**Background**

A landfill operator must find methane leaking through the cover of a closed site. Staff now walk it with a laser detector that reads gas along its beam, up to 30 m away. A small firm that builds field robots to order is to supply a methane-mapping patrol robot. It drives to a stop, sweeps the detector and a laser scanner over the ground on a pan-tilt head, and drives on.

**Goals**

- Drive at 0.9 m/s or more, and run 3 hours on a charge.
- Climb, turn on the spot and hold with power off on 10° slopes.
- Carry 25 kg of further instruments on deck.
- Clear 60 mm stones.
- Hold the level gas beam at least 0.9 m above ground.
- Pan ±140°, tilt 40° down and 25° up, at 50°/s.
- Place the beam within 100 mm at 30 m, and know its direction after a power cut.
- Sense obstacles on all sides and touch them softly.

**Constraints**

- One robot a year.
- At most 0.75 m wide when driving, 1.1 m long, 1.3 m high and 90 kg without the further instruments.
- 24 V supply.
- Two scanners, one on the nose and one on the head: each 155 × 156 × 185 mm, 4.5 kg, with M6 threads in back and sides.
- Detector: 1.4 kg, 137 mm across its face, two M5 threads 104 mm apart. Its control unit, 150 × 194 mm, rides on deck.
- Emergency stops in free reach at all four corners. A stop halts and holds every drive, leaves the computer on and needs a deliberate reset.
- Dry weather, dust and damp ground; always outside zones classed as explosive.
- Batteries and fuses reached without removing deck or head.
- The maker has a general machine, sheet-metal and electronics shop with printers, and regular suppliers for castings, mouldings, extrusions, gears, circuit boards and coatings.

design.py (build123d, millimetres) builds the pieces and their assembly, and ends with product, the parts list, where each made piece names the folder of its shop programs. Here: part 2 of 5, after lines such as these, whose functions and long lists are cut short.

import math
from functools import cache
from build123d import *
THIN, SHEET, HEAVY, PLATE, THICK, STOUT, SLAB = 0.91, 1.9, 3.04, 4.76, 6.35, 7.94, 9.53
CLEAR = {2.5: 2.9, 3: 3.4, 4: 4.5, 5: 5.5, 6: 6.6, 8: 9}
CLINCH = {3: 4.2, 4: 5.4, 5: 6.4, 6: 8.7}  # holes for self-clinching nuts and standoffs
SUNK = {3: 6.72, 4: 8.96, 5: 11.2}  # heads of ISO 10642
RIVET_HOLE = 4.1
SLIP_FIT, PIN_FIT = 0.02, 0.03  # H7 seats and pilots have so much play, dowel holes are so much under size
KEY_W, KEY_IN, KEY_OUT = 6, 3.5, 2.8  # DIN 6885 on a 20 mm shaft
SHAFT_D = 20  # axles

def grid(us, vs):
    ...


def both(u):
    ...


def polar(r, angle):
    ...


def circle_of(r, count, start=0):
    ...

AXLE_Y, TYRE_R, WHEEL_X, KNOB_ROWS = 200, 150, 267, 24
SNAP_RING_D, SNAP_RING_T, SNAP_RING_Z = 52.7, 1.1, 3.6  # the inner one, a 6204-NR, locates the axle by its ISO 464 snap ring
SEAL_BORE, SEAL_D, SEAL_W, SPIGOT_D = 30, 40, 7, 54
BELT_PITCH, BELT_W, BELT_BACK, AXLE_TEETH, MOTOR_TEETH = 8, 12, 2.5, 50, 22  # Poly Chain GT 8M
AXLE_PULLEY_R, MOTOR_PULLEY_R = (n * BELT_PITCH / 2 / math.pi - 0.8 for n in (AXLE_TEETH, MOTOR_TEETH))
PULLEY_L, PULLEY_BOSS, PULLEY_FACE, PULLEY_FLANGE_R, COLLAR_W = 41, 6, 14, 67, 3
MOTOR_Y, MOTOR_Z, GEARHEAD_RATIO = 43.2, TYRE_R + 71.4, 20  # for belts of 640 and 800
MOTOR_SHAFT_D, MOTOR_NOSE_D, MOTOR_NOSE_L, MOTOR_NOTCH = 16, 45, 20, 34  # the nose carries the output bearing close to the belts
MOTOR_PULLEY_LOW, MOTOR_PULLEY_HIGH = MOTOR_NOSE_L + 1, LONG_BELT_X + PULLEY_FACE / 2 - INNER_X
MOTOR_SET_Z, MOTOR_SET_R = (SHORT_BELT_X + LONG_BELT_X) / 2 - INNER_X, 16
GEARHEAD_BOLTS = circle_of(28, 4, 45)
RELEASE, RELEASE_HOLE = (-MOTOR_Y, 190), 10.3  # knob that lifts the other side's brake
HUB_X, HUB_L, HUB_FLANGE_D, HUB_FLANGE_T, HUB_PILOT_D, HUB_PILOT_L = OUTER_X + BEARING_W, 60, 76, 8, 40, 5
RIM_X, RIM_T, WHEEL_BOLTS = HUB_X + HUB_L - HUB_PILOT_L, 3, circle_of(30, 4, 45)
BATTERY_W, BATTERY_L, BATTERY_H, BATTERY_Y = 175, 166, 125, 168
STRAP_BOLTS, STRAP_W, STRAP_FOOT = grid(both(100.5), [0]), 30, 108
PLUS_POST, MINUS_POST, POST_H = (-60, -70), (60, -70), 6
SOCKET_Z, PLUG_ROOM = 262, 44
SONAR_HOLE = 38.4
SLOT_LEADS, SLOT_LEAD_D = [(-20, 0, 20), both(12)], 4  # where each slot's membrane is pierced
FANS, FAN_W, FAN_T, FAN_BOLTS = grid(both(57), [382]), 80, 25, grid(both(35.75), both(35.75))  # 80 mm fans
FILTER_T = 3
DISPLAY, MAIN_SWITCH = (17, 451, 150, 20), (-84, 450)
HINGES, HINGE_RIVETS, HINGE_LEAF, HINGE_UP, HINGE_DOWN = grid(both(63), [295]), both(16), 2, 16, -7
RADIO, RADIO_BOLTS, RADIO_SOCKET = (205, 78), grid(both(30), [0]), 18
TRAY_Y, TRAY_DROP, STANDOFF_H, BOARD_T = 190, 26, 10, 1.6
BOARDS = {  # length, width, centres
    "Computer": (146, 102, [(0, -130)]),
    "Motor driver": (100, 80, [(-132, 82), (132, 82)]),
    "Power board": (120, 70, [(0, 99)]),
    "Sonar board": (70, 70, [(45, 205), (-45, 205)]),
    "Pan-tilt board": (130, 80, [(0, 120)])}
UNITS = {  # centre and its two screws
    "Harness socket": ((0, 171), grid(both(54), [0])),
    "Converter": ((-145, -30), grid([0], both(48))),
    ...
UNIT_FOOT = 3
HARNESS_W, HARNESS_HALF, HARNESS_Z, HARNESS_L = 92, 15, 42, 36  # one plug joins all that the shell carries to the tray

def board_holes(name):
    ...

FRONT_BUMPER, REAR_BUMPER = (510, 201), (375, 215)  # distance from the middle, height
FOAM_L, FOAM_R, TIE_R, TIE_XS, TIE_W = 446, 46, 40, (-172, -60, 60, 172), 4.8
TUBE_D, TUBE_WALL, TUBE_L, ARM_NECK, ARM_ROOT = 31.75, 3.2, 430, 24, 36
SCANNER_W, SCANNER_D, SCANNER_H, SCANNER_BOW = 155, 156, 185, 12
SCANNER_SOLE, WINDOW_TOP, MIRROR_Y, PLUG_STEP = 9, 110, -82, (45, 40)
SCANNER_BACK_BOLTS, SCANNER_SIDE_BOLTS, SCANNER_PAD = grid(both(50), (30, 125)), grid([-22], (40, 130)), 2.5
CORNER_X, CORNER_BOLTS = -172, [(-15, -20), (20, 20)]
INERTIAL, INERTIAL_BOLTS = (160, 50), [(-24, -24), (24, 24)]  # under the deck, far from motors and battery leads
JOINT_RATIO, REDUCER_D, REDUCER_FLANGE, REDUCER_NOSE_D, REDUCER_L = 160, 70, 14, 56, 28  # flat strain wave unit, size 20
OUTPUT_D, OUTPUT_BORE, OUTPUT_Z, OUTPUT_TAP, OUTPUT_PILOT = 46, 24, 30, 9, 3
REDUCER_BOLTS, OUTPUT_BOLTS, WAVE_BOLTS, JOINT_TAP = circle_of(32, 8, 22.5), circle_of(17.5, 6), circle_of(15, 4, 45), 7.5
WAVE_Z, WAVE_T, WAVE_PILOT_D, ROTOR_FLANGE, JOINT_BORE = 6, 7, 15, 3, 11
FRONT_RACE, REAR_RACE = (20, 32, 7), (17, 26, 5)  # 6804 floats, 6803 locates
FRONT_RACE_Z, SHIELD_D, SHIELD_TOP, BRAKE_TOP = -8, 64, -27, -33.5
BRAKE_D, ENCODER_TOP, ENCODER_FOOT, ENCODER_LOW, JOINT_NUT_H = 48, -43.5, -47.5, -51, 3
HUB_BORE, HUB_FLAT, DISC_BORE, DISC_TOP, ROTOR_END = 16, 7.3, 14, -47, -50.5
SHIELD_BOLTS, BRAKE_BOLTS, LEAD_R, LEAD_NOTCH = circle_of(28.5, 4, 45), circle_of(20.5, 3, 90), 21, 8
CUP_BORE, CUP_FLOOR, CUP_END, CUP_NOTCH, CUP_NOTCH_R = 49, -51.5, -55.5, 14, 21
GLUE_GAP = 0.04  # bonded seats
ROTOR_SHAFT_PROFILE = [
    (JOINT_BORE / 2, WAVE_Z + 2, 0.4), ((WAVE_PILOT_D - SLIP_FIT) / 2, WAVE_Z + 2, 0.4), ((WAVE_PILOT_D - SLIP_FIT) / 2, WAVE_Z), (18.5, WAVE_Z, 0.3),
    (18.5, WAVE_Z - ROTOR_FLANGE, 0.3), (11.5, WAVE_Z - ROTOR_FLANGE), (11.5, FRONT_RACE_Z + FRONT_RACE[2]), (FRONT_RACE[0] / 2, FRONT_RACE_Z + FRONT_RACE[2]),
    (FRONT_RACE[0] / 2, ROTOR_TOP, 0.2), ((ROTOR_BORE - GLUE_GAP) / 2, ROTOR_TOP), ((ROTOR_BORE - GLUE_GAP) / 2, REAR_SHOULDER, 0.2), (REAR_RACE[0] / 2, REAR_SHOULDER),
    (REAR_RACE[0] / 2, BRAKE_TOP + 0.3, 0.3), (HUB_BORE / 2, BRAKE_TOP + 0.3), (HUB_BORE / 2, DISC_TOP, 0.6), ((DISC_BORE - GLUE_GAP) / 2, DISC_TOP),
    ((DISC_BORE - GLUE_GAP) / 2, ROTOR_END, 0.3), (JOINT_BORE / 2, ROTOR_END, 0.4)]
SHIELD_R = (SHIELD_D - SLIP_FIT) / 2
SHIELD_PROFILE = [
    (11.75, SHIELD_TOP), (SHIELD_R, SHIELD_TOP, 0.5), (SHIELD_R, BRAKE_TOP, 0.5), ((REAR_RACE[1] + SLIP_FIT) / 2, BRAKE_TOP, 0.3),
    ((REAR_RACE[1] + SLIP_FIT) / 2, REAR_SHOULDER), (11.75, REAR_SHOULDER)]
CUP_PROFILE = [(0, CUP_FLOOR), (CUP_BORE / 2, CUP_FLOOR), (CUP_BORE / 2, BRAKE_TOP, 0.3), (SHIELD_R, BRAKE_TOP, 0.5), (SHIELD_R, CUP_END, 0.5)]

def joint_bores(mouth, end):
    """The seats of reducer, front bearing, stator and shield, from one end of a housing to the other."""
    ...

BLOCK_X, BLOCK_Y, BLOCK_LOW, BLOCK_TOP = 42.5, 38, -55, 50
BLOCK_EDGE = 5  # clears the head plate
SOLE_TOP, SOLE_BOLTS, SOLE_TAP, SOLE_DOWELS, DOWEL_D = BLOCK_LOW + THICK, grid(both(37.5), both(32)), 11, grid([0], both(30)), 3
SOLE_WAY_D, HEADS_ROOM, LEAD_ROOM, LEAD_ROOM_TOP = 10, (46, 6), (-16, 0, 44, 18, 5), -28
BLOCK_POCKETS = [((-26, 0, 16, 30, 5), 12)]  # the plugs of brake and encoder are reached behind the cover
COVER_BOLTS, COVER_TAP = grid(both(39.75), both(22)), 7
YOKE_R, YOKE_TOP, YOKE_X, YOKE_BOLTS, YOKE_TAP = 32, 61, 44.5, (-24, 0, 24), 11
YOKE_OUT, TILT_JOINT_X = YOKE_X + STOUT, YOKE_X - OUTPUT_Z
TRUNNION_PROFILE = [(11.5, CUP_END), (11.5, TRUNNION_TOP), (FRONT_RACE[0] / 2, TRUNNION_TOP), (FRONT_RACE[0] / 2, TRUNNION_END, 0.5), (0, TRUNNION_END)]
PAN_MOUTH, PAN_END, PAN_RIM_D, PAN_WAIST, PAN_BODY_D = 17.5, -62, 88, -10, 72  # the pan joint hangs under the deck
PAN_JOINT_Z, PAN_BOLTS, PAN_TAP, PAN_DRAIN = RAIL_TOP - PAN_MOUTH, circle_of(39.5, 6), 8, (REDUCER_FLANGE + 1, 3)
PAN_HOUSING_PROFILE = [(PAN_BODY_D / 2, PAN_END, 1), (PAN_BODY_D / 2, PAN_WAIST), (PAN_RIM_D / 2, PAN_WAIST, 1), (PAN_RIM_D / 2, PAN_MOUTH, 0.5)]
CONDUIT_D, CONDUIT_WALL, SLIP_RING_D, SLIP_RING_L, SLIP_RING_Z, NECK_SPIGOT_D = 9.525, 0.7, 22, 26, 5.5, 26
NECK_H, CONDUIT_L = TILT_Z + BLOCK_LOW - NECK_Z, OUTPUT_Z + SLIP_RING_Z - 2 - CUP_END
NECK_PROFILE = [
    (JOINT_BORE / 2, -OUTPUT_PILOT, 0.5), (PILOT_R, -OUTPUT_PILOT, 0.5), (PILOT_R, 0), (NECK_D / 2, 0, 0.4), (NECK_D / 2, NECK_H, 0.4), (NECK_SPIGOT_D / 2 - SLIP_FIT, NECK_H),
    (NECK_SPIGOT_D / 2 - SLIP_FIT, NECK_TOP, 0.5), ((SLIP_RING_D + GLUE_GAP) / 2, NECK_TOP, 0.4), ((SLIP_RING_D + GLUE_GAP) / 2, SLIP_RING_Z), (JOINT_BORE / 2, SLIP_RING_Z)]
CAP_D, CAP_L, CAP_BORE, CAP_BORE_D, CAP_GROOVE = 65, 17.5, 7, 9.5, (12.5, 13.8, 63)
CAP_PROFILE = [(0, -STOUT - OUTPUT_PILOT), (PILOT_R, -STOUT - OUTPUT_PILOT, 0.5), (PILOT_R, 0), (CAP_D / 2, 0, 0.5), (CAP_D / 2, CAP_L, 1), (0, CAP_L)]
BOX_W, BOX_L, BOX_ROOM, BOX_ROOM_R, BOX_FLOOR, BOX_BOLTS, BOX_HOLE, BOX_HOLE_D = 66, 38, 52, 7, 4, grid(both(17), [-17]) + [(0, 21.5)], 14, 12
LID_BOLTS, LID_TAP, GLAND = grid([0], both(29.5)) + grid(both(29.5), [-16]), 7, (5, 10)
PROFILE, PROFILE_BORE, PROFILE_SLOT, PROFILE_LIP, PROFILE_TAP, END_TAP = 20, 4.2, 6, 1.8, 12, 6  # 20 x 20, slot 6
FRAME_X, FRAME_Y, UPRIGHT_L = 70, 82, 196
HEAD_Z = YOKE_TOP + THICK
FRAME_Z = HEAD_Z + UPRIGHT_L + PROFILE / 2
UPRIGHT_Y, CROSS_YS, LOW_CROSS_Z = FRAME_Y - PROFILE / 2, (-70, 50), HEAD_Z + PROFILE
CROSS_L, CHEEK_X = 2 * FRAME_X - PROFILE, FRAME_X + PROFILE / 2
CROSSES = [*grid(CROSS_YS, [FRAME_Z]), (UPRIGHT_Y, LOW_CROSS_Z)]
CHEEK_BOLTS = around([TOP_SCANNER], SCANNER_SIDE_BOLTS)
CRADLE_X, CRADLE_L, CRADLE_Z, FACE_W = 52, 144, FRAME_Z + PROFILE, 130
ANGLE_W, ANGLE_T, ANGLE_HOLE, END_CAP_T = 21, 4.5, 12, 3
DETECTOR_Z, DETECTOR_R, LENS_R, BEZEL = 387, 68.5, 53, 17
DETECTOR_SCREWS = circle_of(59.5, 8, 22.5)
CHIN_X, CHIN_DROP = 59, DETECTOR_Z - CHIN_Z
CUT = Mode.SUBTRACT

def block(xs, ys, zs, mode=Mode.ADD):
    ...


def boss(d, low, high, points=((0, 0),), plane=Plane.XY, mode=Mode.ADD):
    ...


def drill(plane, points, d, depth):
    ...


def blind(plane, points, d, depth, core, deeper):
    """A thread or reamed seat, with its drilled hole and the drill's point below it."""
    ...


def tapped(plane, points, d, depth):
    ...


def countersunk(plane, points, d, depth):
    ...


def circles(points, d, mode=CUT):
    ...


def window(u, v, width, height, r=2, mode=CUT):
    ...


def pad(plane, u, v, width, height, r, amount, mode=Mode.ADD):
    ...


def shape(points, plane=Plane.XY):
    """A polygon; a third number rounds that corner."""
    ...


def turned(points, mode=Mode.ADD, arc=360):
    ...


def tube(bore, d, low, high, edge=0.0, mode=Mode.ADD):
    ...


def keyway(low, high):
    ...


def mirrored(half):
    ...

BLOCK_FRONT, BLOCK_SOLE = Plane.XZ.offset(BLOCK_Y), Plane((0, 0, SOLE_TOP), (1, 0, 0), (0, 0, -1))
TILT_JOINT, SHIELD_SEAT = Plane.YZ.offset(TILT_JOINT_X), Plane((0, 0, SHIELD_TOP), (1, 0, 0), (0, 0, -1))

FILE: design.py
JOINT_TAPS = [(Plane.XY, REDUCER_BOLTS), (SHIELD_SEAT, SHIELD_BOLTS)]
TILT_JOINT_TAPS = [(Plane(TILT_JOINT.location * plane.location), points) for plane, points in JOINT_TAPS]
TILT_BORES = joint_bores(BLOCK_X - TILT_JOINT_X, -BLOCK_X - TILT_JOINT_X)


def lead_notch(width, r, low, high):
    """Open to the rim on the -y side; r is the centre of its round end."""
    with BuildSketch(Plane.XY.offset(low)) as notch:
        with Locations((0, -r - SHIELD_R / 2)):
            SlotCenterToCenter(SHIELD_R, width, rotation=90)
    extrude(notch.sketch, high - low, mode=CUT)


@cache
def make_rotor_shaft():  # M16 x 1 behind the brake, whose hub the flat drives
    with BuildPart() as shaft:
        turned(ROTOR_SHAFT_PROFILE)
        drill(Plane.XY.offset(WAVE_Z), WAVE_BOLTS, CLEAR[3], ROTOR_FLANGE)
        block(both(HUB_BORE), (HUB_FLAT, HUB_BORE), (DISC_TOP, BRAKE_TOP - 0.5), CUT)
    return shaft.part


@cache
def make_bearing_shield():  # the brake shuts the 6803 in its seat
    with BuildPart() as shield:
        turned(SHIELD_PROFILE)
        drill(Plane.XY.offset(SHIELD_TOP), SHIELD_BOLTS, CLEAR[3], SHIELD_TOP - BRAKE_TOP)
        drill(Plane.XY.offset(SHIELD_TOP), BRAKE_BOLTS, 3, SHIELD_TOP - BRAKE_TOP)
        lead_notch(LEAD_NOTCH, LEAD_R, BRAKE_TOP, SHIELD_TOP)
    return shield.part


def joint_cup(end, notch_low):  # covers brake and encoder, and clamps the shield
    with BuildPart() as cup:
        turned(CUP_PROFILE + end)
        drill(Plane.XY.offset(BRAKE_TOP), SHIELD_BOLTS, CLEAR[3], BRAKE_TOP - CUP_END)
        lead_notch(CUP_NOTCH, CUP_NOTCH_R, notch_low, BRAKE_TOP)
        if end != TRUNNION_PROFILE:
            boss(CONDUIT_D + GLUE_GAP, CUP_END, CUP_FLOOR, mode=CUT)
    return cup.part


@cache
def make_pan_cup():
    return joint_cup([(0, CUP_END)], CUP_END)


@cache
def make_trunnion_cup():
    return joint_cup(TRUNNION_PROFILE, CUP_FLOOR)


@cache
def make_conduit():  # stands still in the pan joint's hollow shaft, and guards the leads to the slip ring
    with BuildPart() as conduit:
        tube(CONDUIT_D - 2 * CONDUIT_WALL, CONDUIT_D, 0, CONDUIT_L)
    return conduit.part


PAN_DRAIN_FACE = Plane.XZ.offset(PAN_RIM_D / 2)


@cache
def make_pan_housing():
    with BuildPart() as housing:
        turned(joint_bores(PAN_MOUTH, PAN_END) + PAN_HOUSING_PROFILE)
        for plane, points in JOINT_TAPS:
            tapped(plane, points, 3, JOINT_TAP)
        tapped(Plane.XY.offset(PAN_MOUTH), PAN_BOLTS, 4, PAN_TAP)
        drill(PAN_DRAIN_FACE, [(0, PAN_DRAIN[0])], PAN_DRAIN[1], (PAN_RIM_D - REDUCER_D) / 2 + 1)
    return housing.part


@cache
def make_neck():
    with BuildPart() as neck:
        turned(NECK_PROFILE)
        drill(Plane.XY.offset(NECK_H), OUTPUT_BOLTS, CLEAR[5], NECK_H)
    return neck.part


@cache
def make_sole_plate():  # its underside is z = 0
    with BuildPart() as sole:
        block(both(BLOCK_X), both(BLOCK_Y), (0, THICK))
        drill(Plane.XY.offset(THICK), [(0, 0)], NECK_SPIGOT_D, THICK)
        drill(Plane.XY.offset(THICK), OUTPUT_BOLTS, CLEAR[5], THICK)
        drill(Plane.XY.offset(THICK), SOLE_DOWELS, DOWEL_D + PIN_FIT, THICK)
        countersunk(Plane((0, 0, 0), (1, 0, 0), (0, 0, -1)), SOLE_BOLTS, 4, THICK)
    return sole.part


@cache
def make_pan_tilt_housing():
    with BuildPart() as housing:
        block(both(BLOCK_X), both(BLOCK_Y), (SOLE_TOP, BLOCK_TOP))
        chamfer(housing.edges().filter_by(Axis.X).group_by(Axis.Z)[-1], BLOCK_EDGE)
        seats = [(z + TILT_JOINT_X, r) for r, z in TILT_BORES]
        revolve(shape([(BLOCK_X, 0), *seats, (-BLOCK_X, 0)]), Axis.X, mode=CUT)
        for plane, points in TILT_JOINT_TAPS:
            tapped(plane, points, 3, JOINT_TAP)
        drill(BLOCK_SOLE, [(0, 0)], *HEADS_ROOM)
        pad(BLOCK_SOLE, *LEAD_ROOM, SOLE_TOP - LEAD_ROOM_TOP, CUT)
        tapped(BLOCK_SOLE, SOLE_BOLTS, 4, SOLE_TAP)
        blind(BLOCK_SOLE, SOLE_DOWELS, DOWEL_D - PIN_FIT, 6, DOWEL_D - 0.2, 1.5)
        for pocket, depth in BLOCK_POCKETS:
            pad(BLOCK_FRONT, *pocket, -depth, CUT)
        tapped(BLOCK_FRONT, COVER_BOLTS, 2.5, COVER_TAP)
    return housing.part


@cache
def make_pan_tilt_cover():
    with BuildPart() as cover:
        with BuildSketch():
            window(0, (BLOCK_LOW + BLOCK_TOP - BLOCK_EDGE) / 2, 2 * BLOCK_X, BLOCK_TOP - BLOCK_EDGE - BLOCK_LOW, 1, Mode.ADD)
            circles(COVER_BOLTS, CLEAR[2.5])
        extrude(amount=SHEET)
    return cover.part


YOKE_EDGE = Plane((0, YOKE_TOP, STOUT / 2), (1, 0, 0), (0, 1, 0))


def yoke_arm(bore, points, d):
    with BuildPart() as arm:
        with BuildSketch():
            Circle(YOKE_R)
            Rectangle(2 * YOKE_R, YOKE_TOP, align=(Align.CENTER, Align.MIN))
        extrude(amount=STOUT)
        turned([(0, 0), (bore / 2 + 0.4, 0), (bore / 2, 0.4), (bore / 2, STOUT), (0, STOUT)], CUT)
        drill(Plane.XY.offset(STOUT), points, d, STOUT)
        tapped(YOKE_EDGE, grid(YOKE_BOLTS, [0]), 4, YOKE_TAP)
    return arm.part


@cache
def make_yoke_arm():  # bolted to the reducer's output
    return yoke_arm(OUTPUT_BORE, OUTPUT_BOLTS, CLEAR[5])


@cache
def make_idler_arm():  # the trunnion's bearing floats in it
    return yoke_arm(FRONT_RACE[1] + SLIP_FIT, BOX_BOLTS, 4)


@cache
def make_tilt_cap():  # its spigot centres the yoke arm on the reducer's output
    with BuildPart() as cap:
        turned(CAP_PROFILE)
        tube(CAP_GROOVE[2], CAP_D + 1, *CAP_GROOVE[:2], mode=CUT)
        drill(Plane.XY.offset(CAP_L), OUTPUT_BOLTS, CLEAR[5], CAP_L)
        drill(Plane.XY.offset(CAP_L), OUTPUT_BOLTS, CAP_BORE_D, CAP_BORE)
    return cap.part


@cache
def make_junction_box():
    with BuildPart() as box:
        pad(Plane.XY, 0, 0, BOX_W, BOX_W, 3, BOX_L)
        pad(Plane.XY.offset(BOX_L), 0, 0, BOX_ROOM, BOX_ROOM, BOX_ROOM_R, BOX_FLOOR - BOX_L, CUT)
        drill(Plane.XY.offset(BOX_FLOOR), BOX_BOLTS, CLEAR[4], BOX_FLOOR)
        tapped(Plane.XY.offset(BOX_L), LID_BOLTS, 3, LID_TAP)
        drill(Plane.YZ.offset(-BOX_ROOM / 2), [(GLAND[1], BOX_HOLE)], BOX_HOLE_D, (BOX_W - BOX_ROOM) / 2)
    return box.part


@cache
def make_junction_lid():
    with BuildPart() as lid:
        with BuildSketch():
            RectangleRounded(BOX_W, BOX_W, 3)
            circles(LID_BOLTS, CLEAR[3])
            circles([GLAND], 12.3)
        extrude(amount=SHEET)
    return lid.part


# ================================================================ made pieces: head
HEAD_BOLTS = grid(both(YOKE_X + STOUT / 2), YOKE_BOLTS)


@cache
def make_head_plate():
    with BuildPart() as plate:
        with BuildSketch():
            half = [(YOKE_OUT + 0.5, -YOKE_R, 1), (YOKE_OUT + 0.5, 35, 8), (CHEEK_X, UPRIGHT_Y - 12, 3), (CHEEK_X, FRAME_Y, 1)]
            add(shape(half + [(-x, y, r) for x, y, r in half[::-1]]))
        extrude(amount=THICK)
        drill(Plane.XY.offset(THICK), HEAD_BOLTS, CLEAR[4], THICK)
        drill(Plane.XY.offset(THICK), grid(both(FRAME_X), [UPRIGHT_Y]), CLEAR[5], THICK)
    return plate.part


@cache
def make_cheek_plate():
    top, low = FRAME_Z + 9, HEAD_Z + 3
    with BuildPart() as cheek:
        with BuildSketch():
            add(shape([(FRAME_Y, low, 3), (FRAME_Y, top, 3), (3 - FRAME_Y, top, 3), (-62, 188, 8), (-8, 168, 10), (16, low, 5)]))
            add(shape([(14, 196, 6), (14, 256, 6), (-54, 256, 6), (-45, 210, 6)]), mode=CUT)
            circles(CROSSES, CLEAR[5])
            circles(CHEEK_BOLTS, CLEAR[6])
        extrude(amount=PLATE)
    return cheek.part


def profile_section():
    """The outline of the slotted profile, one side turned four times."""
    edge, mouth, lip = PROFILE / 2, PROFILE_SLOT / 2, PROFILE / 2 - PROFILE_LIP
    half = [(4, 2.9), (6.6, 5.5), (lip, 5.5), (lip, mouth), (edge, mouth), (edge, edge - 0.8)]
    side = [(x, -y) for x, y in half[::-1]] + half
    return [p for k in range(4) for p in ([(x, y), (-y, x), (-x, -y), (y, -x)][k] for x, y in side)]


PROFILES = {  # length, depth of the M5 in each end, cross holes along x, cross holes along y
    "Crossbar": (CROSS_L, (PROFILE_TAP, PROFILE_TAP), [], []),
    "Upright": (UPRIGHT_L, (PROFILE_TAP, PROFILE_TAP), [LOW_CROSS_Z - HEAD_Z], []),
    "Top rail": (2 * FRAME_Y, (END_TAP, 0), [y + FRAME_Y for y in CROSS_YS], [UPRIGHT_Y + FRAME_Y]),
    "Cradle rail": (CRADLE_L, (END_TAP, 0), [], [y + FRAME_Y for y in CROSS_YS])}


def slotted_profile(name):
    length, taps, along_x, along_y = PROFILES[name]
    with BuildPart() as bar:
        with BuildSketch():
            add(shape(profile_section()))
            Circle(PROFILE_BORE / 2, mode=CUT)
        extrude(amount=length)
        for z, way, depth in zip((0, length), (-1, 1), taps):
            if depth:
                drill(Plane((0, 0, z), z_dir=(0, 0, way)), [(0, 0)], 5, depth)
        for plane, zs in ((Plane.YZ, along_x), (Plane.XZ, along_y)):
            if zs:
                drill(plane.offset(PROFILE / 2), grid([0], zs), CLEAR[5], PROFILE)
    return bar.part


@cache
def make_crossbar():
    return slotted_profile("Crossbar")


@cache
def make_upright():
    return slotted_profile("Upright")


@cache
def make_top_rail():
    return slotted_profile("Top rail")


@cache
def make_cradle_rail():
    return slotted_profile("Cradle rail")


@cache
def make_cradle_face():
    with BuildPart() as face:
        with BuildSketch():
            RectangleRounded(FACE_W, PROFILE, 1)
            circles(grid(both(CRADLE_X), [0]), CLEAR[5])
            circles(grid(both(26), [0]), 5)
        extrude(amount=HEAVY)
    return face.part


# ================================================================ standard parts
@cache
def make_button_screw(d, length):  # ISO 7380
    head, high, key = {2.5: (4.7, 1.5, 1.5), 3: (5.7, 1.65, 2), 4: (7.6, 2.2, 2.5), 5: (9.5, 2.75, 3), 6: (10.5, 3.3, 4)}[d]
    with BuildPart() as screw:
        with BuildSketch(Plane.XZ):
            with BuildLine():
                Polyline((0.21 * head + 0.1 * key, high), (0, high), (0, -length), (0.39 * d, -length), (d / 2, 0.12 * d - length), (d / 2, 0), (head / 2, 0), (head / 2, 0.15 * high))
                RadiusArc((0.21 * head + 0.1 * key, high), (head / 2, 0.15 * high), 0.6 * head)
            make_face()
        revolve(axis=Axis.Z)
        socket(key, high, 0.6 * high)
    return screw.part


def socket(key, top, depth):
    with BuildSketch(Plane.XY.offset(top)) as hexagon:
        RegularPolygon(key / 2, 6, major_radius=False)
    extrude(hexagon.sketch, -depth, mode=CUT)


@cache
def make_cap_screw(d, length):  # ISO 4762
    head, key = {2.5: (4.5, 2), 3: (5.5, 2.5), 4: (7, 3), 5: (8.5, 4), 6: (10, 5)}[d]
    with BuildPart() as screw:
        turned([(0, -length), (d / 2, -length, 0.12 * d), (d / 2, 0), (head / 2, 0), (head / 2, d, 0.1 * d), (0, d)])
        socket(key, d, 0.55 * d)
    return screw.part


@cache
def make_sunk_screw(d, length):  # ISO 10642
    with BuildPart() as screw:
        turned([(0, -length), (d / 2, -length, 0.1 * d), (d / 2, (d - SUNK[d]) / 2), (SUNK[d] / 2, 0), (0, 0)])
        socket({3: 2, 4: 2.5, 5: 3}[d], 0, 0.44 * d)
    return screw.part


@cache
def make_set_screw(d, length):  # ISO 4026
    with BuildPart() as screw:
        turned([(0, -length), (d / 2, -length, 0.12 * d), (d / 2, 0), (0, 0)])
        socket(d / 2, 0, 0.39 * length)
    return screw.part


def hexagon(flats, high):
    with BuildSketch() as outline:
        RegularPolygon(flats / 2, 6, major_radius=False)
    extrude(outline.sketch, high)


@cache
def make_wheel_bolt():  # ISO 4017 M8 x 12
    with BuildPart() as bolt:
        hexagon(13, 5.3)
        turned([(0, -12), (4, -12, 0.6), (4, 0), (0, 0)])
    return bolt.part


@cache
def make_nut(d, flats, high, collar=0):
    with BuildPart() as nut:
        hexagon(flats, high)
        if collar:
            turned([(0, high), (0.47 * flats, high), (0.47 * flats, high + collar, 1.7), (0, high + collar)])
        boss(d, 0, high + collar, mode=CUT)
    return nut.part


@cache
def make_ring(bore, d, high):  # washers, shims and spacers
    with BuildPart() as ring:
        tube(bore, d, 0, high)
    return ring.part


@cache
def make_clinch_nut(d):
    body, high = {4: (7.9, 2), 5: (8.7, 2), 6: (11, 4)}[d]
    with BuildPart() as nut:
        turned([(d / 2, -0.9), (CLINCH[d] / 2, -0.9), (CLINCH[d] / 2, 0), (body / 2, 0), (body / 2, high), (d / 2, high)])
    return nut.part


@cache
def make_rivet(grip):
    with BuildPart() as rivet:
        turned([(0, 2.4), (1.6, 2), (2.9, 1.1), (3.5, 0), (2, 0), (2, -grip), (3.5, -grip), (2.9, -grip - 1.1), (1.6, -grip - 2), (0, -grip - 2.4)])
    return rivet.part


@cache
def make_dowel(d, length):  # ISO 2338
    with BuildPart() as dowel:
        turned([(0, 0), (d / 2, 0, d / 10), (d / 2, length, d / 10), (0, length)])
    return dowel.part


@cache
def make_key(length):  # DIN 6885 A, lying in a shaft along z
    with BuildPart() as key:
        with BuildSketch(Plane.XZ.offset(SHAFT_D / 2 - KEY_IN)):
            SlotOverall(length, KEY_W, rotation=90)
        extrude(amount=KEY_W)
    return key.part


@cache
def make_slotted_nut(bore, d, high):
    with BuildPart() as nut:
        turned([(bore / 2, 0), (d / 2, 0, high / 4), (d / 2, high), (bore / 2, high)])
        with PolarLocations(d / 2, 4):
            Box(3, 4, 2 * high, mode=CUT)
    return nut.part


@cache
def make_inner_ring(bore, d, width):
    with BuildPart() as ring:
        tube(bore, d, 0, width, 0.2)
    return ring.part


@cache
def make_outer_ring(bore, land, d, width, snap_ring=False):  # with the room of its balls, set back from the faces
    with BuildPart() as ring:
        turned([(bore / 2, 0.3), (land / 2, 0.3), (land / 2, 0), (d / 2, 0, 0.2), (d / 2, width, 0.2), (land / 2, width), (land / 2, width - 0.3), (bore / 2, width - 0.3)])
        if snap_ring:
            tube(land, SNAP_RING_D, SNAP_RING_Z - SNAP_RING_T, SNAP_RING_Z)
    return ring.part


@cache
def make_lip_seal():
    with BuildPart() as seal:
        turned([(SEAL_BORE / 2, 1.5), (16.3, 1.5), (16.8, 5.5), (18.8, 5.5), (18.8, 0), (SEAL_D / 2, 0), (SEAL_D / 2, SEAL_W), (15.5, SEAL_W), (15.5, 4), (SEAL_BORE / 2, 2.4)])
    return seal.part


@cache
def make_grommet(length, width, r, grip=SHEET, leads=()):
    with BuildPart() as grommet:
        for grow, low, high in ((5, 0, 1.5), (0, -grip, 0), (1.6, -grip - 1.5, -grip)):
            with BuildSketch(Plane.XY.offset(low)):
                Circle((width + grow) / 2) if length == width else RectangleRounded(length + grow, width + grow, r + grow / 2)
                Circle(width / 2 - 2, mode=CUT) if length == width else RectangleRounded(length - 4, width - 4, r - 2, mode=CUT)
            extrude(amount=high - low)
        if leads:  # a membrane, pierced for each
            pad(Plane.XY, 0, 0, length - 2, width - 2, r - 1, -1)
            drill(Plane.XY, grid(leads, [0]), SLOT_LEAD_D, 1)
    return grommet.part


@cache
def make_cable_bush(d, length):
    with BuildPart() as bush:
        turned([(d / 2 - 0.8, -length), (d / 2 + 0.2, -length, 0.4), (d / 2 + 0.2, 0), (d / 2 + 1.2, 0), (d / 2 + 1.2, 1), (d / 2 - 0.8, 1, 0.4)])
    return bush.part


@cache
def make_tube_plug():
    bore = TUBE_D / 2 - TUBE_WALL
    ribs = [p for z in (-12, -8, -4) for p in ((bore - 0.8, z), (bore + 0.4, z + 2), (bore + 0.4, z + 3), (bore - 0.8, z + 3))]
    with BuildPart() as plug:
        turned([(0, 0), (bore - 3, 0), (bore - 3, -12), *ribs, (bore - 0.8, 0), (TUBE_D / 2, 0), (TUBE_D / 2, 4, 1.5), (0, 4)])
    return plug.part


@cache
def make_gland():  # M12
    with BuildPart() as gland:
        hexagon(15, 3.5)
        turned([(0, -8), (6, -8), (6, 5.5), (8.35, 5.5), (8.35, 17), (6, 22), (0, 22)])
        boss(6.5, -8, 22, mode=CUT)
    return gland.part


@cache
def make_foot():
    with BuildPart() as foot:
        turned([(0, 0), (9, 0), (7.5, -10), (0, -10)])
    return foot.part


@cache
def make_slot_nut():  # M5, for slot 6; z = 0 lies under the lips
    with BuildPart() as nut:
        extrude(shape([(-2.9, 1.2), (2.9, 1.2), (2.9, 0), (5, 0), (5, -1.6), (3, -3.6), (-3, -3.6), (-5, -1.6), (-5, 0), (-2.9, 0)], Plane.YZ), 5, both=True)
        boss(5, -4, 2, mode=CUT)
    return nut.part


@cache
def make_end_cap():
    with BuildPart() as cap:
        pad(Plane.XY, 0, 0, PROFILE, PROFILE, 1, END_CAP_T)
        boss(CLEAR[5], 0, END_CAP_T, mode=CUT)
    return cap.part


@cache
def make_angle_bracket():  # its corner on the origin, legs along -y and +z
    with BuildPart() as angle:
        extrude(shape([(0, 0), (-ANGLE_W, 0), (-ANGLE_W, ANGLE_T), (-ANGLE_T, ANGLE_W + 2), (0, ANGLE_W + 2)], Plane.YZ), PROFILE / 2, both=True)
        block(both(PROFILE / 2 - 2), (-ANGLE_W, -ANGLE_T), (ANGLE_T, ANGLE_W + 2), CUT)
        drill(Plane.XY.offset(ANGLE_T), [(0, -ANGLE_HOLE)], CLEAR[5], ANGLE_T)
        drill(Plane.XZ.offset(ANGLE_T), [(0, ANGLE_HOLE + 2)], CLEAR[5], ANGLE_T)
    return angle.part


# ================================================================ bought units: running gear
CASING = [(78, 36), (88, 38), (112, 49), (133, 37), (139.5, 24), (143, 6)]  # bead, rim line, widest line, shoulder, tread
AIR = [(70, 30), (90, 32), (112, 43), (128, 32), (133, 22), (136, 6)]
KNOB_LEAN = 14


def casing(half, mode=Mode.ADD):
    other = [(r, -z) for r, z in half]
    with BuildSketch(Plane.XZ) as section:
        with BuildLine():
            Polyline(half[1], half[0], other[0], other[1])
            ThreePointArc(*half[1:4])
            ThreePointArc(*other[1:4])
            Polyline(*half[3:], *other[:2:-1])
        make_face()
    revolve(section.sketch, Axis.Z, mode=mode)


def knob(w):
    """A bar across the tread, with a block at each end."""
    half = [(8, -w), (8, 7 - w), (3.5, 9 - w), (3.5, w - 9), (8, w - 7), (8, w)]
    return half + [(-u, -v) for u, v in half]


@cache
def make_tyre():
    with BuildPart() as knobs:
        extrude(shape(knob(15), Plane.YZ.offset(TYRE_R)), -12)
        for side in (-1, 1):
            extrude(shape(knob(12), Plane(Rot(0, 0, 180 / KNOB_ROWS) * Pos(TYRE_R - 3.5, 0, 22.5 * side) * Rot(0, -KNOB_LEAN * side, 0) * Plane.YZ.location)), -11)
            lug = [(119, 44), (119, 50.5), (130, 48), (140, 40), (145, 28), (132, 28)]
            extrude(shape([(r, side * z) for r, z in lug], Plane.XZ), 7, both=True)
    with BuildPart() as tyre:
        casing(CASING)
        with PolarLocations(0, KNOB_ROWS, 90):
            add(knobs.part)
        casing(AIR, CUT)
    return tyre.part


@cache
def make_rim():
    disc = RIM_X - WHEEL_X
    lip = [(78, 36), (87, 37.8), (87, 39.4), (76.4, 37.6)]
    with BuildPart() as rim:
        turned(lip + [(r, -z) for r, z in lip[::-1]])
        tube(HUB_PILOT_D + 0.2, 154, disc, disc + RIM_T)
        drill(Plane.XY.offset(disc + RIM_T), WHEEL_BOLTS, CLEAR[8], RIM_T)
        boss(7, 58, 77, [(0, 22)], Plane.YZ)  # valve
    return rim.part


def belt_grooves(teeth, r, low, high):
    with BuildSketch(Plane.XY.offset(low)) as grooves:
        with PolarLocations(r - 0.8, teeth):
            Circle(2.6)
    extrude(grooves.sketch, high - low, mode=CUT)


@cache
def make_axle_pulley():
    low, high, mid, rim = PULLEY_BOSS, PULLEY_BOSS + PULLEY_FACE, PULLEY_BOSS + PULLEY_FACE / 2, 55
    with BuildPart() as pulley:
        turned([(10.02, 0), (16, 0, 2), (16, mid - 2.5), (rim, mid - 2.5), (rim, low), (AXLE_PULLEY_R, low), (AXLE_PULLEY_R, high),
                (rim, high), (rim, mid + 2.5), (16, mid + 2.5), (16, PULLEY_L, 2), (10.02, PULLEY_L)])
        belt_grooves(AXLE_TEETH, AXLE_PULLEY_R, low, high)
        for z in (low - 1, high):  # the flanges guide the belt
            tube(2 * rim, 2 * PULLEY_FLANGE_R, z, z + 1)
        keyway(0, PULLEY_L)
    return pulley.part


@cache
def make_motor_pulley():  # both belts slide on over its plain end; z = 0 is the gearhead's face
    with BuildPart() as pulley:
        tube(MOTOR_SHAFT_D + 0.04, 2 * MOTOR_PULLEY_R, MOTOR_PULLEY_LOW, MOTOR_PULLEY_HIGH)
        belt_grooves(MOTOR_TEETH, MOTOR_PULLEY_R, MOTOR_PULLEY_LOW, MOTOR_PULLEY_HIGH)
        block(both(2.5), (0, -MOTOR_SHAFT_D / 2 - 2.3), (MOTOR_PULLEY_LOW, MOTOR_PULLEY_HIGH), CUT)
        drill(Plane((0, MOTOR_PULLEY_R, 0), (-1, 0, 0), (0, 1, 0)), [(0, MOTOR_SET_Z)], 5, MOTOR_PULLEY_R)
    return pulley.part


@cache
def make_belt(axle_y):  # the motor's axis on the origin; its teeth are left out
    to = Vector(axle_y - MOTOR_Y, TYRE_R - MOTOR_Z)
    heading, spread = math.degrees(math.atan2(to.Y, to.X)), math.degrees(math.acos((MOTOR_PULLEY_R - AXLE_PULLEY_R) / to.length))
    with BuildPart() as belt:
        for grow, mode in ((BELT_BACK, Mode.ADD), (0.02, CUT)):
            small = [Vector(polar(MOTOR_PULLEY_R + grow, heading + a)) for a in (spread, 180, -spread)]
            large = [to + Vector(polar(AXLE_PULLEY_R + grow, heading + a)) for a in (-spread, 0, spread)]
            with BuildSketch():
                with BuildLine():
                    ThreePointArc(*small)
                    Line(small[-1], large[0])
                    ThreePointArc(*large)
                    Line(large[-1], small[0])
                make_face()
            extrude(amount=BELT_W / 2, both=True, mode=mode)
    return belt.part


GEARMOTOR_END, BRAKE_END, ENCODER_END = -172, -196, -212


@cache
def make_gearmotor():
    with BuildPart() as motor:
        turned([(MOTOR_SHAFT_D / 2 + 0.05, -20), (MOTOR_SHAFT_D / 2 + 0.05, MOTOR_NOSE_L), (MOTOR_NOSE_D / 2, MOTOR_NOSE_L, 0.5), (MOTOR_NOSE_D / 2, 0), (32, 0, 0.5), (32, -58),
                (33, -58, 0.5), (33, GEARMOTOR_END, 2), (0, GEARMOTOR_END), (0, -20)])
        drill(Plane.XY, GEARHEAD_BOLTS, 5, 10)
        block(both(10), (30, 39), (GEARMOTOR_END + 4, GEARMOTOR_END + 26))  # brush leads
    return motor.part


@cache
def make_gearmotor_shaft():
    with BuildPart() as shaft:
        turned([(0, -19.5), (MOTOR_SHAFT_D / 2, -19.5), (MOTOR_SHAFT_D / 2, MOTOR_PULLEY_HIGH, 0.8), (0, MOTOR_PULLEY_HIGH)])
        block(both(2.5), (0, -MOTOR_SHAFT_D / 2 - 2), (MOTOR_PULLEY_LOW + 2, MOTOR_PULLEY_HIGH - 2))
    return shaft.part


@cache
def make_motor_brake():
    with BuildPart() as brake:
        turned([(0, GEARMOTOR_END), (29, GEARMOTOR_END), (29, BRAKE_END, 1), (0, BRAKE_END)])
        block(both(6), (-24, RELEASE[1] - MOTOR_Z - 5), (BRAKE_END, BRAKE_END + 3))  # hand release lever
    return brake.part


@cache
def make_release_knob():  # pulled and turned a quarter, it holds the brake off; drawn pushed in, as one piece
    with BuildPart() as knob:
        turned([(0, -16), (5, -16, 0.6), (5, 0), (8, 0), (8, 3), (4, 3), (4, 9), (11, 9, 1), (11, 16, 2), (0, 16)])
    return knob.part


@cache
def make_motor_encoder():
    with BuildPart() as encoder:
        turned([(0, BRAKE_END), (21, BRAKE_END), (21, ENCODER_END, 2), (0, ENCODER_END)])
        block(both(8), (18, 28), (BRAKE_END - 3, ENCODER_END + 3))
    return encoder.part


@cache
def make_battery():
    with BuildPart() as battery:
        pad(Plane.XY, 0, 0, BATTERY_W, BATTERY_L, 5, BATTERY_H)
        fillet(battery.edges().group_by(Axis.Z)[-1], 3)
        boss(14, BATTERY_H, BATTERY_H + POST_H, [PLUS_POST, MINUS_POST])
        boss(20, BATTERY_H, BATTERY_H + 2, [PLUS_POST])  # its collar marks plus
    return battery.part


@cache
def make_battery_pad(length, thickness):  # as it is before the strap squeezes it
    with BuildPart() as foam:
        block(both(length / 2), both(STRAP_W / 2), (0, thickness))
    return foam.part

@cache
def make_bumper_foam(notched=False):  # slit along +x, toward the hull
    ends = (-FOAM_L / 2, *TIE_XS, FOAM_L / 2)
    with BuildPart() as foam:
        with BuildSketch(Plane.XZ):
            with BuildLine():
                for k, (a, b) in enumerate(zip(ends, ends[1:])):
                    start = [(TIE_R, a + TIE_W / 2), (FOAM_R - 2.5, a + 7), (FOAM_R - 0.5, a + 21)] if k else [(FOAM_R - 3, a), (FOAM_R - 0.5, a + 5)]
                    finish = [(FOAM_R - 0.5, b - 21), (FOAM_R - 2.5, b - 7), (TIE_R, b - TIE_W / 2)] if k < 4 else [(FOAM_R - 0.5, b - 5), (FOAM_R - 3, b)]
                    Spline(*start, *([(FOAM_R, (a + b) / 2)] if 0 < k < 4 else []), *finish)
                for x in TIE_XS:
                    Line((TIE_R, x - TIE_W / 2), (TIE_R, x + TIE_W / 2))
                Polyline((FOAM_R - 3, ends[0]), (TUBE_D / 2 + 0.05, ends[0]), (TUBE_D / 2 + 0.05, ends[-1]), (FOAM_R - 3, ends[-1]))
            make_face()
        revolve(axis=Axis.Z)
        block((0, FOAM_R + 2), both(ARM_NECK / 2 + 0.5), both(FOAM_L), CUT)
        if notched:  # room for the charger's plug and the fingers round it
            boss(PLUG_ROOM, -FOAM_R, FOAM_R, [(SOCKET_Z - REAR_BUMPER[1], 0)], Plane.YZ, CUT)
    return foam.part


@cache
def make_cable_tie():
    with BuildPart() as tie:
        tube(2 * TIE_R, 2 * TIE_R + 3, -TIE_W / 2 + 0.1, TIE_W / 2 - 0.1)
        block((TIE_R, TIE_R + 5), both(4), both(3.5))
    return tie.part


# ================================================================ bought units: electrics
@cache
def make_sonar():  # z = 0 lies on the inside of its panel
    with BuildPart() as sonar:
        turned([(0, 1), (17, 1), (17, SHEET), (SONAR_HOLE / 2 - 0.1, SHEET), (SONAR_HOLE / 2 - 0.1, 0), (21.5, 0), (21.5, -2), (18, -2), (18, -8), (0, -8)])
        block(both(4), both(2), (-8, -12))
    return sonar.part


def panel_body(collar, high):
    """What all 22 mm devices share: a collar, a threaded neck and a contact block."""
    turned([(0, high), (collar / 2, high, 1), (collar / 2, 0), (11, 0), (11, -14), (0, -14)])
    block(both(7.5), both(7.5), (-14, -36))


@cache
def make_stop_switch():
    with BuildPart() as switch:
        panel_body(30, 9)
    return switch.part


@cache
def make_stop_mushroom():
    with BuildPart() as mushroom:
        revolve(shape([(0, 9), (8, 9), (8, 13), (14, 13), (14, 20, 4), (0, 22)], Plane.XZ), Axis.Z)
    return mushroom.part


@cache
def make_main_switch():
    with BuildPart() as switch:
        panel_body(27, 7)
        pad(Plane.XY.offset(7), 0, 0, 7, 24, 2, 10)
    return switch.part


@cache
def make_reset_button():
    with BuildPart() as button:
        panel_body(25, 2)
        tube(16, 16.8, 1, 2, mode=CUT)
    return button.part


@cache
def make_charging_socket():
    with BuildPart() as inlet:
        panel_body(34, 14)
        drill(Plane.XY.offset(14), circle_of(5, 3, 90), 3, 10)
    return inlet.part


@cache
def make_display():
    length, width = DISPLAY[2:]
    with BuildPart() as display:
        pad(Plane.XY, 0, 0, length + 8, width + 8, 2, 4)
        pad(Plane.XY.offset(4), 0, 0, length - 10, width - 4, 1, -0.8, CUT)
        pad(Plane.XY, 0, 0, length - 0.4, width - 0.4, 1, -24)
        for way in (-1, 1):  # a spring catch at each end
            end = length / 2
            block((way * (end - 1.4), way * (end - 3.4)), both(width), (-0.5, -19), CUT)
            block((way * end, way * (end - 1.4)), both(width), (-0.5, -SHEET), CUT)
            extrude(shape([(way * (end - 0.2), -SHEET), (way * (end + 0.6), -SHEET), (way * (end - 0.2), -7)], Plane.XZ), 4, both=True)
    return display.part


@cache
def make_fan():  # z = 0 lies on its filter
    with BuildPart() as fan:
        pad(Plane.XY, 0, 0, FAN_W, FAN_W, 4, -FAN_T)
        drill(Plane.XY, [(0, 0)], FAN_W - 4, FAN_T)
        drill(Plane.XY, FAN_BOLTS, 4, 10)
        boss(32, -FAN_T, -2)
        for blade in range(7):
            with Locations(Rot(0, 0, blade * 360 / 7) * Pos(25, 0, -11) * Rot(40, 0, 0)):
                Box(21, 19, 1.2)
        with Locations((0, 0, 1.5 - FAN_T)):
            with PolarLocations(27, 4, 45):
                Box(26, 3, 3)
    return fan.part


@cache
def make_fan_filter():  # drawn as its frame, without the fine mesh
    with BuildPart() as frame:
        pad(Plane.XY, 0, 0, FAN_W, FAN_W, 4, -FILTER_T)
        drill(Plane.XY, [(0, 0)], FAN_W - 4, FILTER_T - 0.5)
        drill(Plane.XY, FAN_BOLTS, CLEAR[4], FILTER_T)
        with BuildSketch():
            with GridLocations(8, 8, 7, 7):
                Rectangle(6, 6)
        extrude(amount=-FILTER_T, mode=CUT)
    return frame.part


@cache
def make_fan_guard():
    with BuildPart() as guard:
        with BuildSketch():
            for r in (38, 30.5, 23):
                Circle(r)
                Circle(r - 1.6, mode=CUT)
            Circle(15)
            for angle in both(45):
                Rectangle(101, 2, rotation=angle)
            circles(FAN_BOLTS, 8.4, Mode.ADD)
            circles(FAN_BOLTS, CLEAR[4])
        extrude(amount=1.6)
    return guard.part


@cache
def make_hinge():  # its pin along x, the lower leaf on z = 0; drawn as one piece
    with BuildPart() as hinge:
        block(both(25), (-23, 2), (0, SHEET + HINGE_LEAF))
        block(both(25), (2, 25), (SHEET, SHEET + HINGE_LEAF))
        boss(6, -25, 25, [(0, SHEET + 3)], Plane.YZ)
        drill(Plane.XY.offset(SHEET + HINGE_LEAF), grid(HINGE_RIVETS, (HINGE_DOWN, HINGE_UP)), RIVET_HOLE, SHEET + HINGE_LEAF)
    return hinge.part


@cache
def make_radio():
    with BuildPart() as radio:
        pad(Plane.XY, 0, 0, 100, 100, 8, 36)
        fillet(radio.edges().group_by(Axis.Z)[-1], 5)
        boss(4, 0, 8, RADIO_BOLTS, mode=CUT)
        boss(RADIO_SOCKET, -8, 0)
    return radio.part


@cache
def make_computer():
    with BuildPart() as computer:
        pad(Plane.XY, 0, 0, *BOARDS["Computer"][:2], 2, BOARD_T)
        drill(Plane.XY.offset(BOARD_T), board_holes("Computer"), 3.2, BOARD_T)
        block(both(30), (-30, 20), (BOARD_T, 6))
        with Locations((0, -5, 15)):
            with GridLocations(6.4, 0, 10, 1):
                Box(1.6, 50, 18)
        block(both(58), (34, 50), (BOARD_T, 15))  # serial, USB and network sockets
        for x in both(56):
            block((x - 5, x + 5), (-30, 20), (BOARD_T, 11))
    return computer.part


@cache
def make_sonar_board():
    with BuildPart() as board:
        pad(Plane.XY, 0, 0, *BOARDS["Sonar board"][:2], 2, BOARD_T)
        drill(Plane.XY.offset(BOARD_T), board_holes("Sonar board"), 3.2, BOARD_T)
        block((16, 24), both(24), (BOARD_T, 10))  # nine transducer plugs
        block((-30, -22), both(10), (BOARD_T, 10))
        block((-12, 6), both(9), (BOARD_T, 5))
    return board.part


def unit_foot(name, length, width):
    pad(Plane.XY, 0, 0, length, width, 3, UNIT_FOOT)
    drill(Plane.XY.offset(UNIT_FOOT), UNITS[name][1], CLEAR[4], UNIT_FOOT)


@cache
def make_inertial_unit():
    with BuildPart() as unit:
        pad(Plane.XY, 0, 0, 58, 58, 4, 33)
        drill(Plane.XY.offset(33), INERTIAL_BOLTS, 16, 33 - UNIT_FOOT)
        drill(Plane.XY.offset(UNIT_FOOT), INERTIAL_BOLTS, CLEAR[4], UNIT_FOOT)
    return unit.part


@cache
def make_harness_socket():  # faces the tail door
    with BuildPart() as housing:
        unit_foot("Harness socket", HARNESS_W + 28, 2 * HARNESS_HALF)
        block(both(HARNESS_W / 2), both(HARNESS_HALF), (UNIT_FOOT, HARNESS_Z + 15))
        harness_key(0.2, -10, CUT)
    return housing.part


def harness_key(play, depth, mode):
    """The plug's nose; two cut corners let it in one way only."""
    half = [(HARNESS_W / 2 - 8 + play, HARNESS_Z - 12 - play), (HARNESS_W / 2 - 3 + play, HARNESS_Z - 7), (HARNESS_W / 2 - 3 + play, HARNESS_Z + 12 + play)]
    extrude(shape(mirrored(half), Plane.XZ.offset(-HARNESS_HALF)), depth, dir=(0, 1, 0), mode=mode)


@cache
def make_harness_plug():  # its locking lever is left out
    with BuildPart() as hood:
        block(both(HARNESS_W / 2), (HARNESS_HALF, HARNESS_HALF + HARNESS_L), (HARNESS_Z - 15, HARNESS_Z + 15))
        fillet(hood.edges().filter_by(Axis.Y), 3)
        harness_key(0, -9.5, Mode.ADD)
    return hood.part


@cache
def make_converter():
    with BuildPart() as converter:
        unit_foot("Converter", 60, 108)
        block(both(30), both(40), (UNIT_FOOT, 24))
        with Locations((-6, 0, 28)):
            with GridLocations(7, 0, 7, 1):
                Box(2, 80, 8)
        block((20, 30), both(30), (24, 32))
    return converter.part


@cache
def make_contactor():
    with BuildPart() as contactor:
        unit_foot("Contactor", 70, 36)
        boss(40, 0, 50)
        boss(9, 50, 60, grid(both(11), [0]))
    return contactor.part


@cache
def make_main_fuse():
    with BuildPart() as holder:
        unit_foot("Main fuse", 26, 96)
        block(both(12), both(33), (UNIT_FOOT, 18))
        boss(9, 18, 26, grid([0], both(22)))
    return holder.part


FUSE_WAYS = (-30, -10, 10, 30)


@cache
def make_fuse_block():
    with BuildPart() as holder:
        unit_foot("Fuse block", 106, 48)
        block(both(40), both(23), (UNIT_FOOT, 16))
        boss(8, 16, 22, grid(FUSE_WAYS, both(17)))
        for x in FUSE_WAYS:
            block((x - 2.5, x + 2.5), both(9.5), (16, 28))
    return holder.part


@cache
def make_earth_bar():
    with BuildPart() as bar:
        unit_foot("Earth bar", 90, 22)
        block(both(31), both(9), (UNIT_FOOT, 14))
        boss(8, 14, 24, grid((-24, -8, 8, 24), [0]))
    return bar.part


@cache
def make_terminal_block():
    with BuildPart() as terminals:
        block(both(11), both(6), (0, 14))
    return terminals.part


# ================================================================ bought units: servo joint, all
@cache
def make_reducer_case():  # circular spline and outer ring of the cross-roller bearing
    with BuildPart() as case:
        turned([(OUTPUT_D / 2 + 0.1, 0), (REDUCER_D / 2, 0, 0.5), (REDUCER_D / 2, REDUCER_FLANGE), (REDUCER_NOSE_D / 2, REDUCER_FLANGE),
                (REDUCER_NOSE_D / 2, REDUCER_L, 0.5), (OUTPUT_D / 2 + 0.1, REDUCER_L)])
        drill(Plane.XY.offset(REDUCER_FLANGE), REDUCER_BOLTS, CLEAR[3], REDUCER_FLANGE)
    return case.part


@cache
def make_reducer_output():  # flexspline and inner ring
    with BuildPart() as output:
        turned([(OUTPUT_D / 2 - 1, WAVE_Z), (OUTPUT_D / 2, WAVE_Z), (OUTPUT_D / 2, OUTPUT_Z, 0.3), (OUTPUT_BORE / 2, OUTPUT_Z, 0.3),
                (OUTPUT_BORE / 2, OUTPUT_Z - OUTPUT_TAP - 3), (OUTPUT_D / 2 - 1, OUTPUT_Z - OUTPUT_TAP - 3)])
        drill(Plane.XY.offset(OUTPUT_Z), OUTPUT_BOLTS, 5, OUTPUT_TAP)
    return output.part


@cache
def make_wave_generator():
    with BuildPart() as cam:
        tube(JOINT_BORE, OUTPUT_D - 2.2, WAVE_Z, WAVE_Z + WAVE_T)
        boss(WAVE_PILOT_D, WAVE_Z, WAVE_Z + 2.5, mode=CUT)
        drill(Plane.XY.offset(WAVE_Z + WAVE_T), WAVE_BOLTS, 3, WAVE_T)
    return cam.part


@cache
def make_joint_brake():
    with BuildPart() as brake:
        tube(23.5, BRAKE_D, ENCODER_TOP, BRAKE_TOP)
        drill(Plane.XY.offset(BRAKE_TOP), BRAKE_BOLTS, CLEAR[3], BRAKE_TOP - ENCODER_TOP)
    return brake.part


@cache
def make_brake_hub():  # with its friction disc
    with BuildPart() as hub:
        turned([(HUB_BORE / 2 + 0.02, BRAKE_TOP), (9.6, BRAKE_TOP), (9.6, BRAKE_TOP - 1), (11.6, BRAKE_TOP - 1), (11.6, ENCODER_TOP), (HUB_BORE / 2 + 0.02, ENCODER_TOP)])
        block(both(4), (HUB_FLAT + 0.03, HUB_BORE / 2 + 1), (ENCODER_TOP, BRAKE_TOP - 1))
    return hub.part


@cache
def make_joint_encoder():
    with BuildPart() as encoder:
        tube(23.5, BRAKE_D, ENCODER_FOOT, ENCODER_TOP)
        tube(22.4, 33, ENCODER_LOW, ENCODER_FOOT)
        drill(Plane.XY.offset(ENCODER_TOP), BRAKE_BOLTS, CLEAR[3], ENCODER_TOP - ENCODER_FOOT)
    return encoder.part


@cache
def make_slip_ring():
    with BuildPart() as capsule:
        turned([(4.05, 0), (SLIP_RING_D / 2, 0, 0.5), (SLIP_RING_D / 2, SLIP_RING_L, 0.5), (0, SLIP_RING_L), (0, SLIP_RING_L - 3), (4.05, SLIP_RING_L - 3)])
    return capsule.part


@cache
def make_slip_ring_rotor():
    with BuildPart() as rotor:
        turned([(0, -9), (4, -9, 0.5), (4, SLIP_RING_L - 3.5), (0, SLIP_RING_L - 3.5)])
    return rotor.part


# ================================================================ bought units: sensors and deck load
def scanner_plan(z):
    half = SCANNER_W / 2
    with BuildSketch(Plane.XY.offset(z)) as plan:
        with BuildLine():
            Polyline((-half, SCANNER_BOW - SCANNER_D), (-half, 0), (half, 0), (half, SCANNER_BOW - SCANNER_D))
            ThreePointArc((half, SCANNER_BOW - SCANNER_D), (0, -SCANNER_D), (-half, SCANNER_BOW - SCANNER_D))
        make_face()
        fillet(plan.vertices(), 5)
    return plan.sketch


LAMP_W, LAMP_H = 55, 22


@cache
def make_scanner_housing():  # upright; the origin is the middle of its back lower edge
    waist = SCANNER_W / 2 - 3
    with BuildPart() as housing:
        extrude(scanner_plan(0), SCANNER_SOLE)
        extrude(scanner_plan(WINDOW_TOP), SCANNER_H - WINDOW_TOP)
        fillet([e for e in housing.edges() if e.bounding_box().size.Z < 0.01], 2.5)
        block(both(waist), (MIRROR_Y, 0), (SCANNER_SOLE - 3, WINDOW_TOP + 3))
        boss(90, SCANNER_SOLE, WINDOW_TOP, [(0, MIRROR_Y)], mode=CUT)
        block(both(60), (-PLUG_STEP[0], 0), (SCANNER_H - PLUG_STEP[1], SCANNER_H), CUT)
        block(both(SCANNER_W), (-PLUG_STEP[0] + 8, -8), (SCANNER_H - 22, SCANNER_H), CUT)  # way out for the leads
        block(both(LAMP_W / 2), (-SCANNER_D, 10 - SCANNER_D), (SCANNER_H - LAMP_H, SCANNER_H), CUT)
        for way in (-1, 1):
            side = Plane((way * (SCANNER_W / 2 + SCANNER_PAD), 0, 0), (0, way, 0), (way, 0, 0))
            boss(14, -8, 0, [(way * y, z) for y, z in SCANNER_SIDE_BOLTS], side)
            drill(side, [(way * y, z) for y, z in SCANNER_SIDE_BOLTS], 6, 10)
        drill(Plane((0, 0, 0), (-1, 0, 0), (0, 1, 0)), SCANNER_BACK_BOLTS, 6, 10)
        drill(Plane((0, 0, 0), (1, 0, 0), (0, 0, -1)), grid(both(60), [14]), 12, 1)  # seats of the two rear feet
    return housing.part


@cache
def make_scanner_window():  # about the mirror's axis
    with BuildPart() as glass:
        turned([(57, SCANNER_SOLE), (71, SCANNER_SOLE), (71, 28), (66, 31), (60, 31), (68, 87), (71, 87), (71, WINDOW_TOP), (65, WINDOW_TOP), (65, 87), (57, 31)])
        for way in (-1, 1):
            block((57 * way, (SCANNER_W / 2 - 3) * way), (-2, 0), (SCANNER_SOLE, WINDOW_TOP))
        block(both(80), (0, 80), (0, SCANNER_H), CUT)
        lugs = [polar(69, a) for a in (-155, -115, -65, -25)]
        for low, high, head in ((WINDOW_TOP - 9, WINDOW_TOP, WINDOW_TOP - 11), (SCANNER_SOLE, SCANNER_SOLE + 9, SCANNER_SOLE + 9)):  # lugs and their screws
            boss(8, low, high, lugs)
            boss(5.5, head, head + 2, lugs)
    return glass.part


@cache
def make_scanner_lamps():
    with BuildPart() as lamps:
        block(both(LAMP_W / 2), (2 - SCANNER_D, 10 - SCANNER_D), (SCANNER_H - LAMP_H, SCANNER_H - 0.5))
        pad(Plane.XZ.offset(SCANNER_D - 2), 0, SCANNER_H - LAMP_H / 2, LAMP_W - 8, LAMP_H - 8, 2, -0.6, CUT)
        boss(7, -0.6, 0, grid((-14, 0, 14), [SCANNER_H - LAMP_H / 2]), Plane.XZ.offset(SCANNER_D - 2))
    return lamps.part


@cache
def make_scanner_plug():
    with BuildPart() as plug:
        pad(Plane.XY, 0, 0, 54, 36, 4, PLUG_STEP[1] - 1)
    return plug.part


@cache
def make_scanner_motor():
    with BuildPart() as motor:
        turned([(0, 0), (20, 0), (20, 20, 1), (3.05, 20), (3.05, 3), (0, 3)])
    return motor.part


@cache
def make_scanner_mirror():  # with its angle disc
    with BuildPart() as rotor:
        turned([(0, 3.5), (3, 3.5), (3, 21), (30, 21), (30, 22), (24, 22), (24, 76), (0, 76)])
        extrude(shape([(30, 80), (-30, 80), (-30, 26), (-24, 26)], Plane.YZ), 30, both=True, mode=CUT)
    return rotor.part


@cache
def make_scanner_foot():
    with BuildPart() as foot:
        with BuildSketch():
            Rectangle(19, 19)
        extrude(amount=11, taper=16)
    return foot.part


@cache
def make_antenna():
    with BuildPart() as antenna:
        pad(Plane.XY, 0, 0, 42, 42, 9, 14)
        fillet(antenna.edges().group_by(Axis.Z)[-1], 5)
    return antenna.part


@cache
def make_corner_scanner():
    with BuildPart() as base:
        pad(Plane.XY, 0, 0, 50, 50, 3, 11)
        boss(3, 0, 6, CORNER_BOLTS, mode=CUT)
    return base.part


@cache
def make_corner_scanner_head():
    with BuildPart() as head:
        turned([(0, 11), (22, 11), (22, 20), (19.5, 21), (21.5, 34), (23, 35), (23, 42), (0, 42)])
        block(both(23), (8, 25), (11, 42))
    return head.part


@cache
def make_corner_scanner_hood():
    with BuildPart() as hood:
        pad(Plane.XY.offset(42), 0, 0, 50, 50, 4, 19)
        fillet(hood.edges().group_by(Axis.Z)[-1], 3)
    return hood.part


@cache
def make_detector():  # looks along z; the origin lies on its axis, in the plane of its chin
    with BuildPart() as detector:
        revolve(shape([(0, BEZEL - 7), (LENS_R, BEZEL - 7), (LENS_R + 1, BEZEL), (DETECTOR_R, BEZEL, 4), (DETECTOR_R, -25, 30), (52, -135, 20), (30, -152, 15), (0, -152)], Plane.XZ), Axis.Z)
        extrude(shape(mirrored([(CHIN_X, -CHIN_DROP, 2), (CHIN_X, -50), (66, -10)])), -70)
        boss(20, 0, 14, [(0, 11 - CHIN_DROP)])  # aiming laser
        drill(Plane.XY.offset(14), [(0, 11 - CHIN_DROP)], 14, 1.5)
        extrude(shape([(85, 55), (102, 92, 8), (150, 107, 6), (150, 30), (140, 30), (138, 88, 4), (110, 80, 4), (98, 55)], Plane((0, 0, 0), (0, 0, -1), (1, 0, 0))), 13, both=True)  # handle
        tube(2 * DETECTOR_R - 1.4, 2 * DETECTOR_R + 1, 2, 3, mode=CUT)  # seam between bezel and body
        drill(Plane.XY.offset(BEZEL), DETECTOR_SCREWS, 3, 8)
        drill(Plane.XY, grid(both(CRADLE_X), [ANGLE_HOLE + 2 - CHIN_DROP]), 5, 10)
    return detector.part


@cache
def make_detector_lens():
    with BuildPart() as lens:
        turned([(0, 1), (4.5, 1), (4.5, 6), (10, 6, 1), (10, 3), (LENS_R - 0.2, 2), (LENS_R - 0.2, 0), (0, 0)])
        boss(4, 0, 3.5, [(2, -20), *grid(both(25), [-33])])
    return lens.part


@cache
def make_strap_clip():  # on the side of the detector's chin, which is x = 0
    with BuildPart() as clip:
        extrude(shape([(0, -14), (-5, -14, 2), (-17, 6, 3), (-14, 16, 4), (0, 16)]), 7, both=True)
        pad(Plane.XY.offset(7), -9, 7, 5, 9, 2, -14, CUT)
    return clip.part


@cache
def make_control_unit():
    with BuildPart() as unit:
        pad(Plane.XY, 0, 0, 140, 194, 14, 22)
        for z, shrink in ((22, 0), (29, 12), (34, 44)):
            with BuildSketch(Plane.XY.offset(z)):
                RectangleRounded(140 - shrink, 194 - shrink, 14)
        loft()
        pad(Plane.XY, 0, 0, 150, 170, 6, 3)
    return unit.part


@cache
def make_serial_adapter():
    with BuildPart() as adapter:
        extrude(shape([(-17, -42, 6), (17, -42, 6), (26, 10, 40), (24, 42, 12), (-24, 42, 12), (-26, 10, 40)]), 20)
        fillet(adapter.edges().group_by(Axis.Z)[-1], 5)
        pad(Plane.XZ.offset(42), 0, 10, 13, 11, 1, -8, CUT)
        pad(Plane.XY.offset(20), 0, 12, 30, 40, 6, -0.5, CUT)  # seat of its label
    return adapter.part


PLUG_L = 44


@cache
def make_serial_plug():  # D-sub hood with two thumb screws; its face is y = 0
    with BuildPart() as hood:
        extrude(shape(mirrored([(16, 0), (16, -12), (11, -14), (10, -32, 4), (6, -PLUG_L, 2)])), 17)
        fillet(hood.edges().group_by(Axis.Z)[-1], 1.5)
        boss(5, 11, 30, grid(both(13.5), [9]), Plane.XZ)
    return hood.part
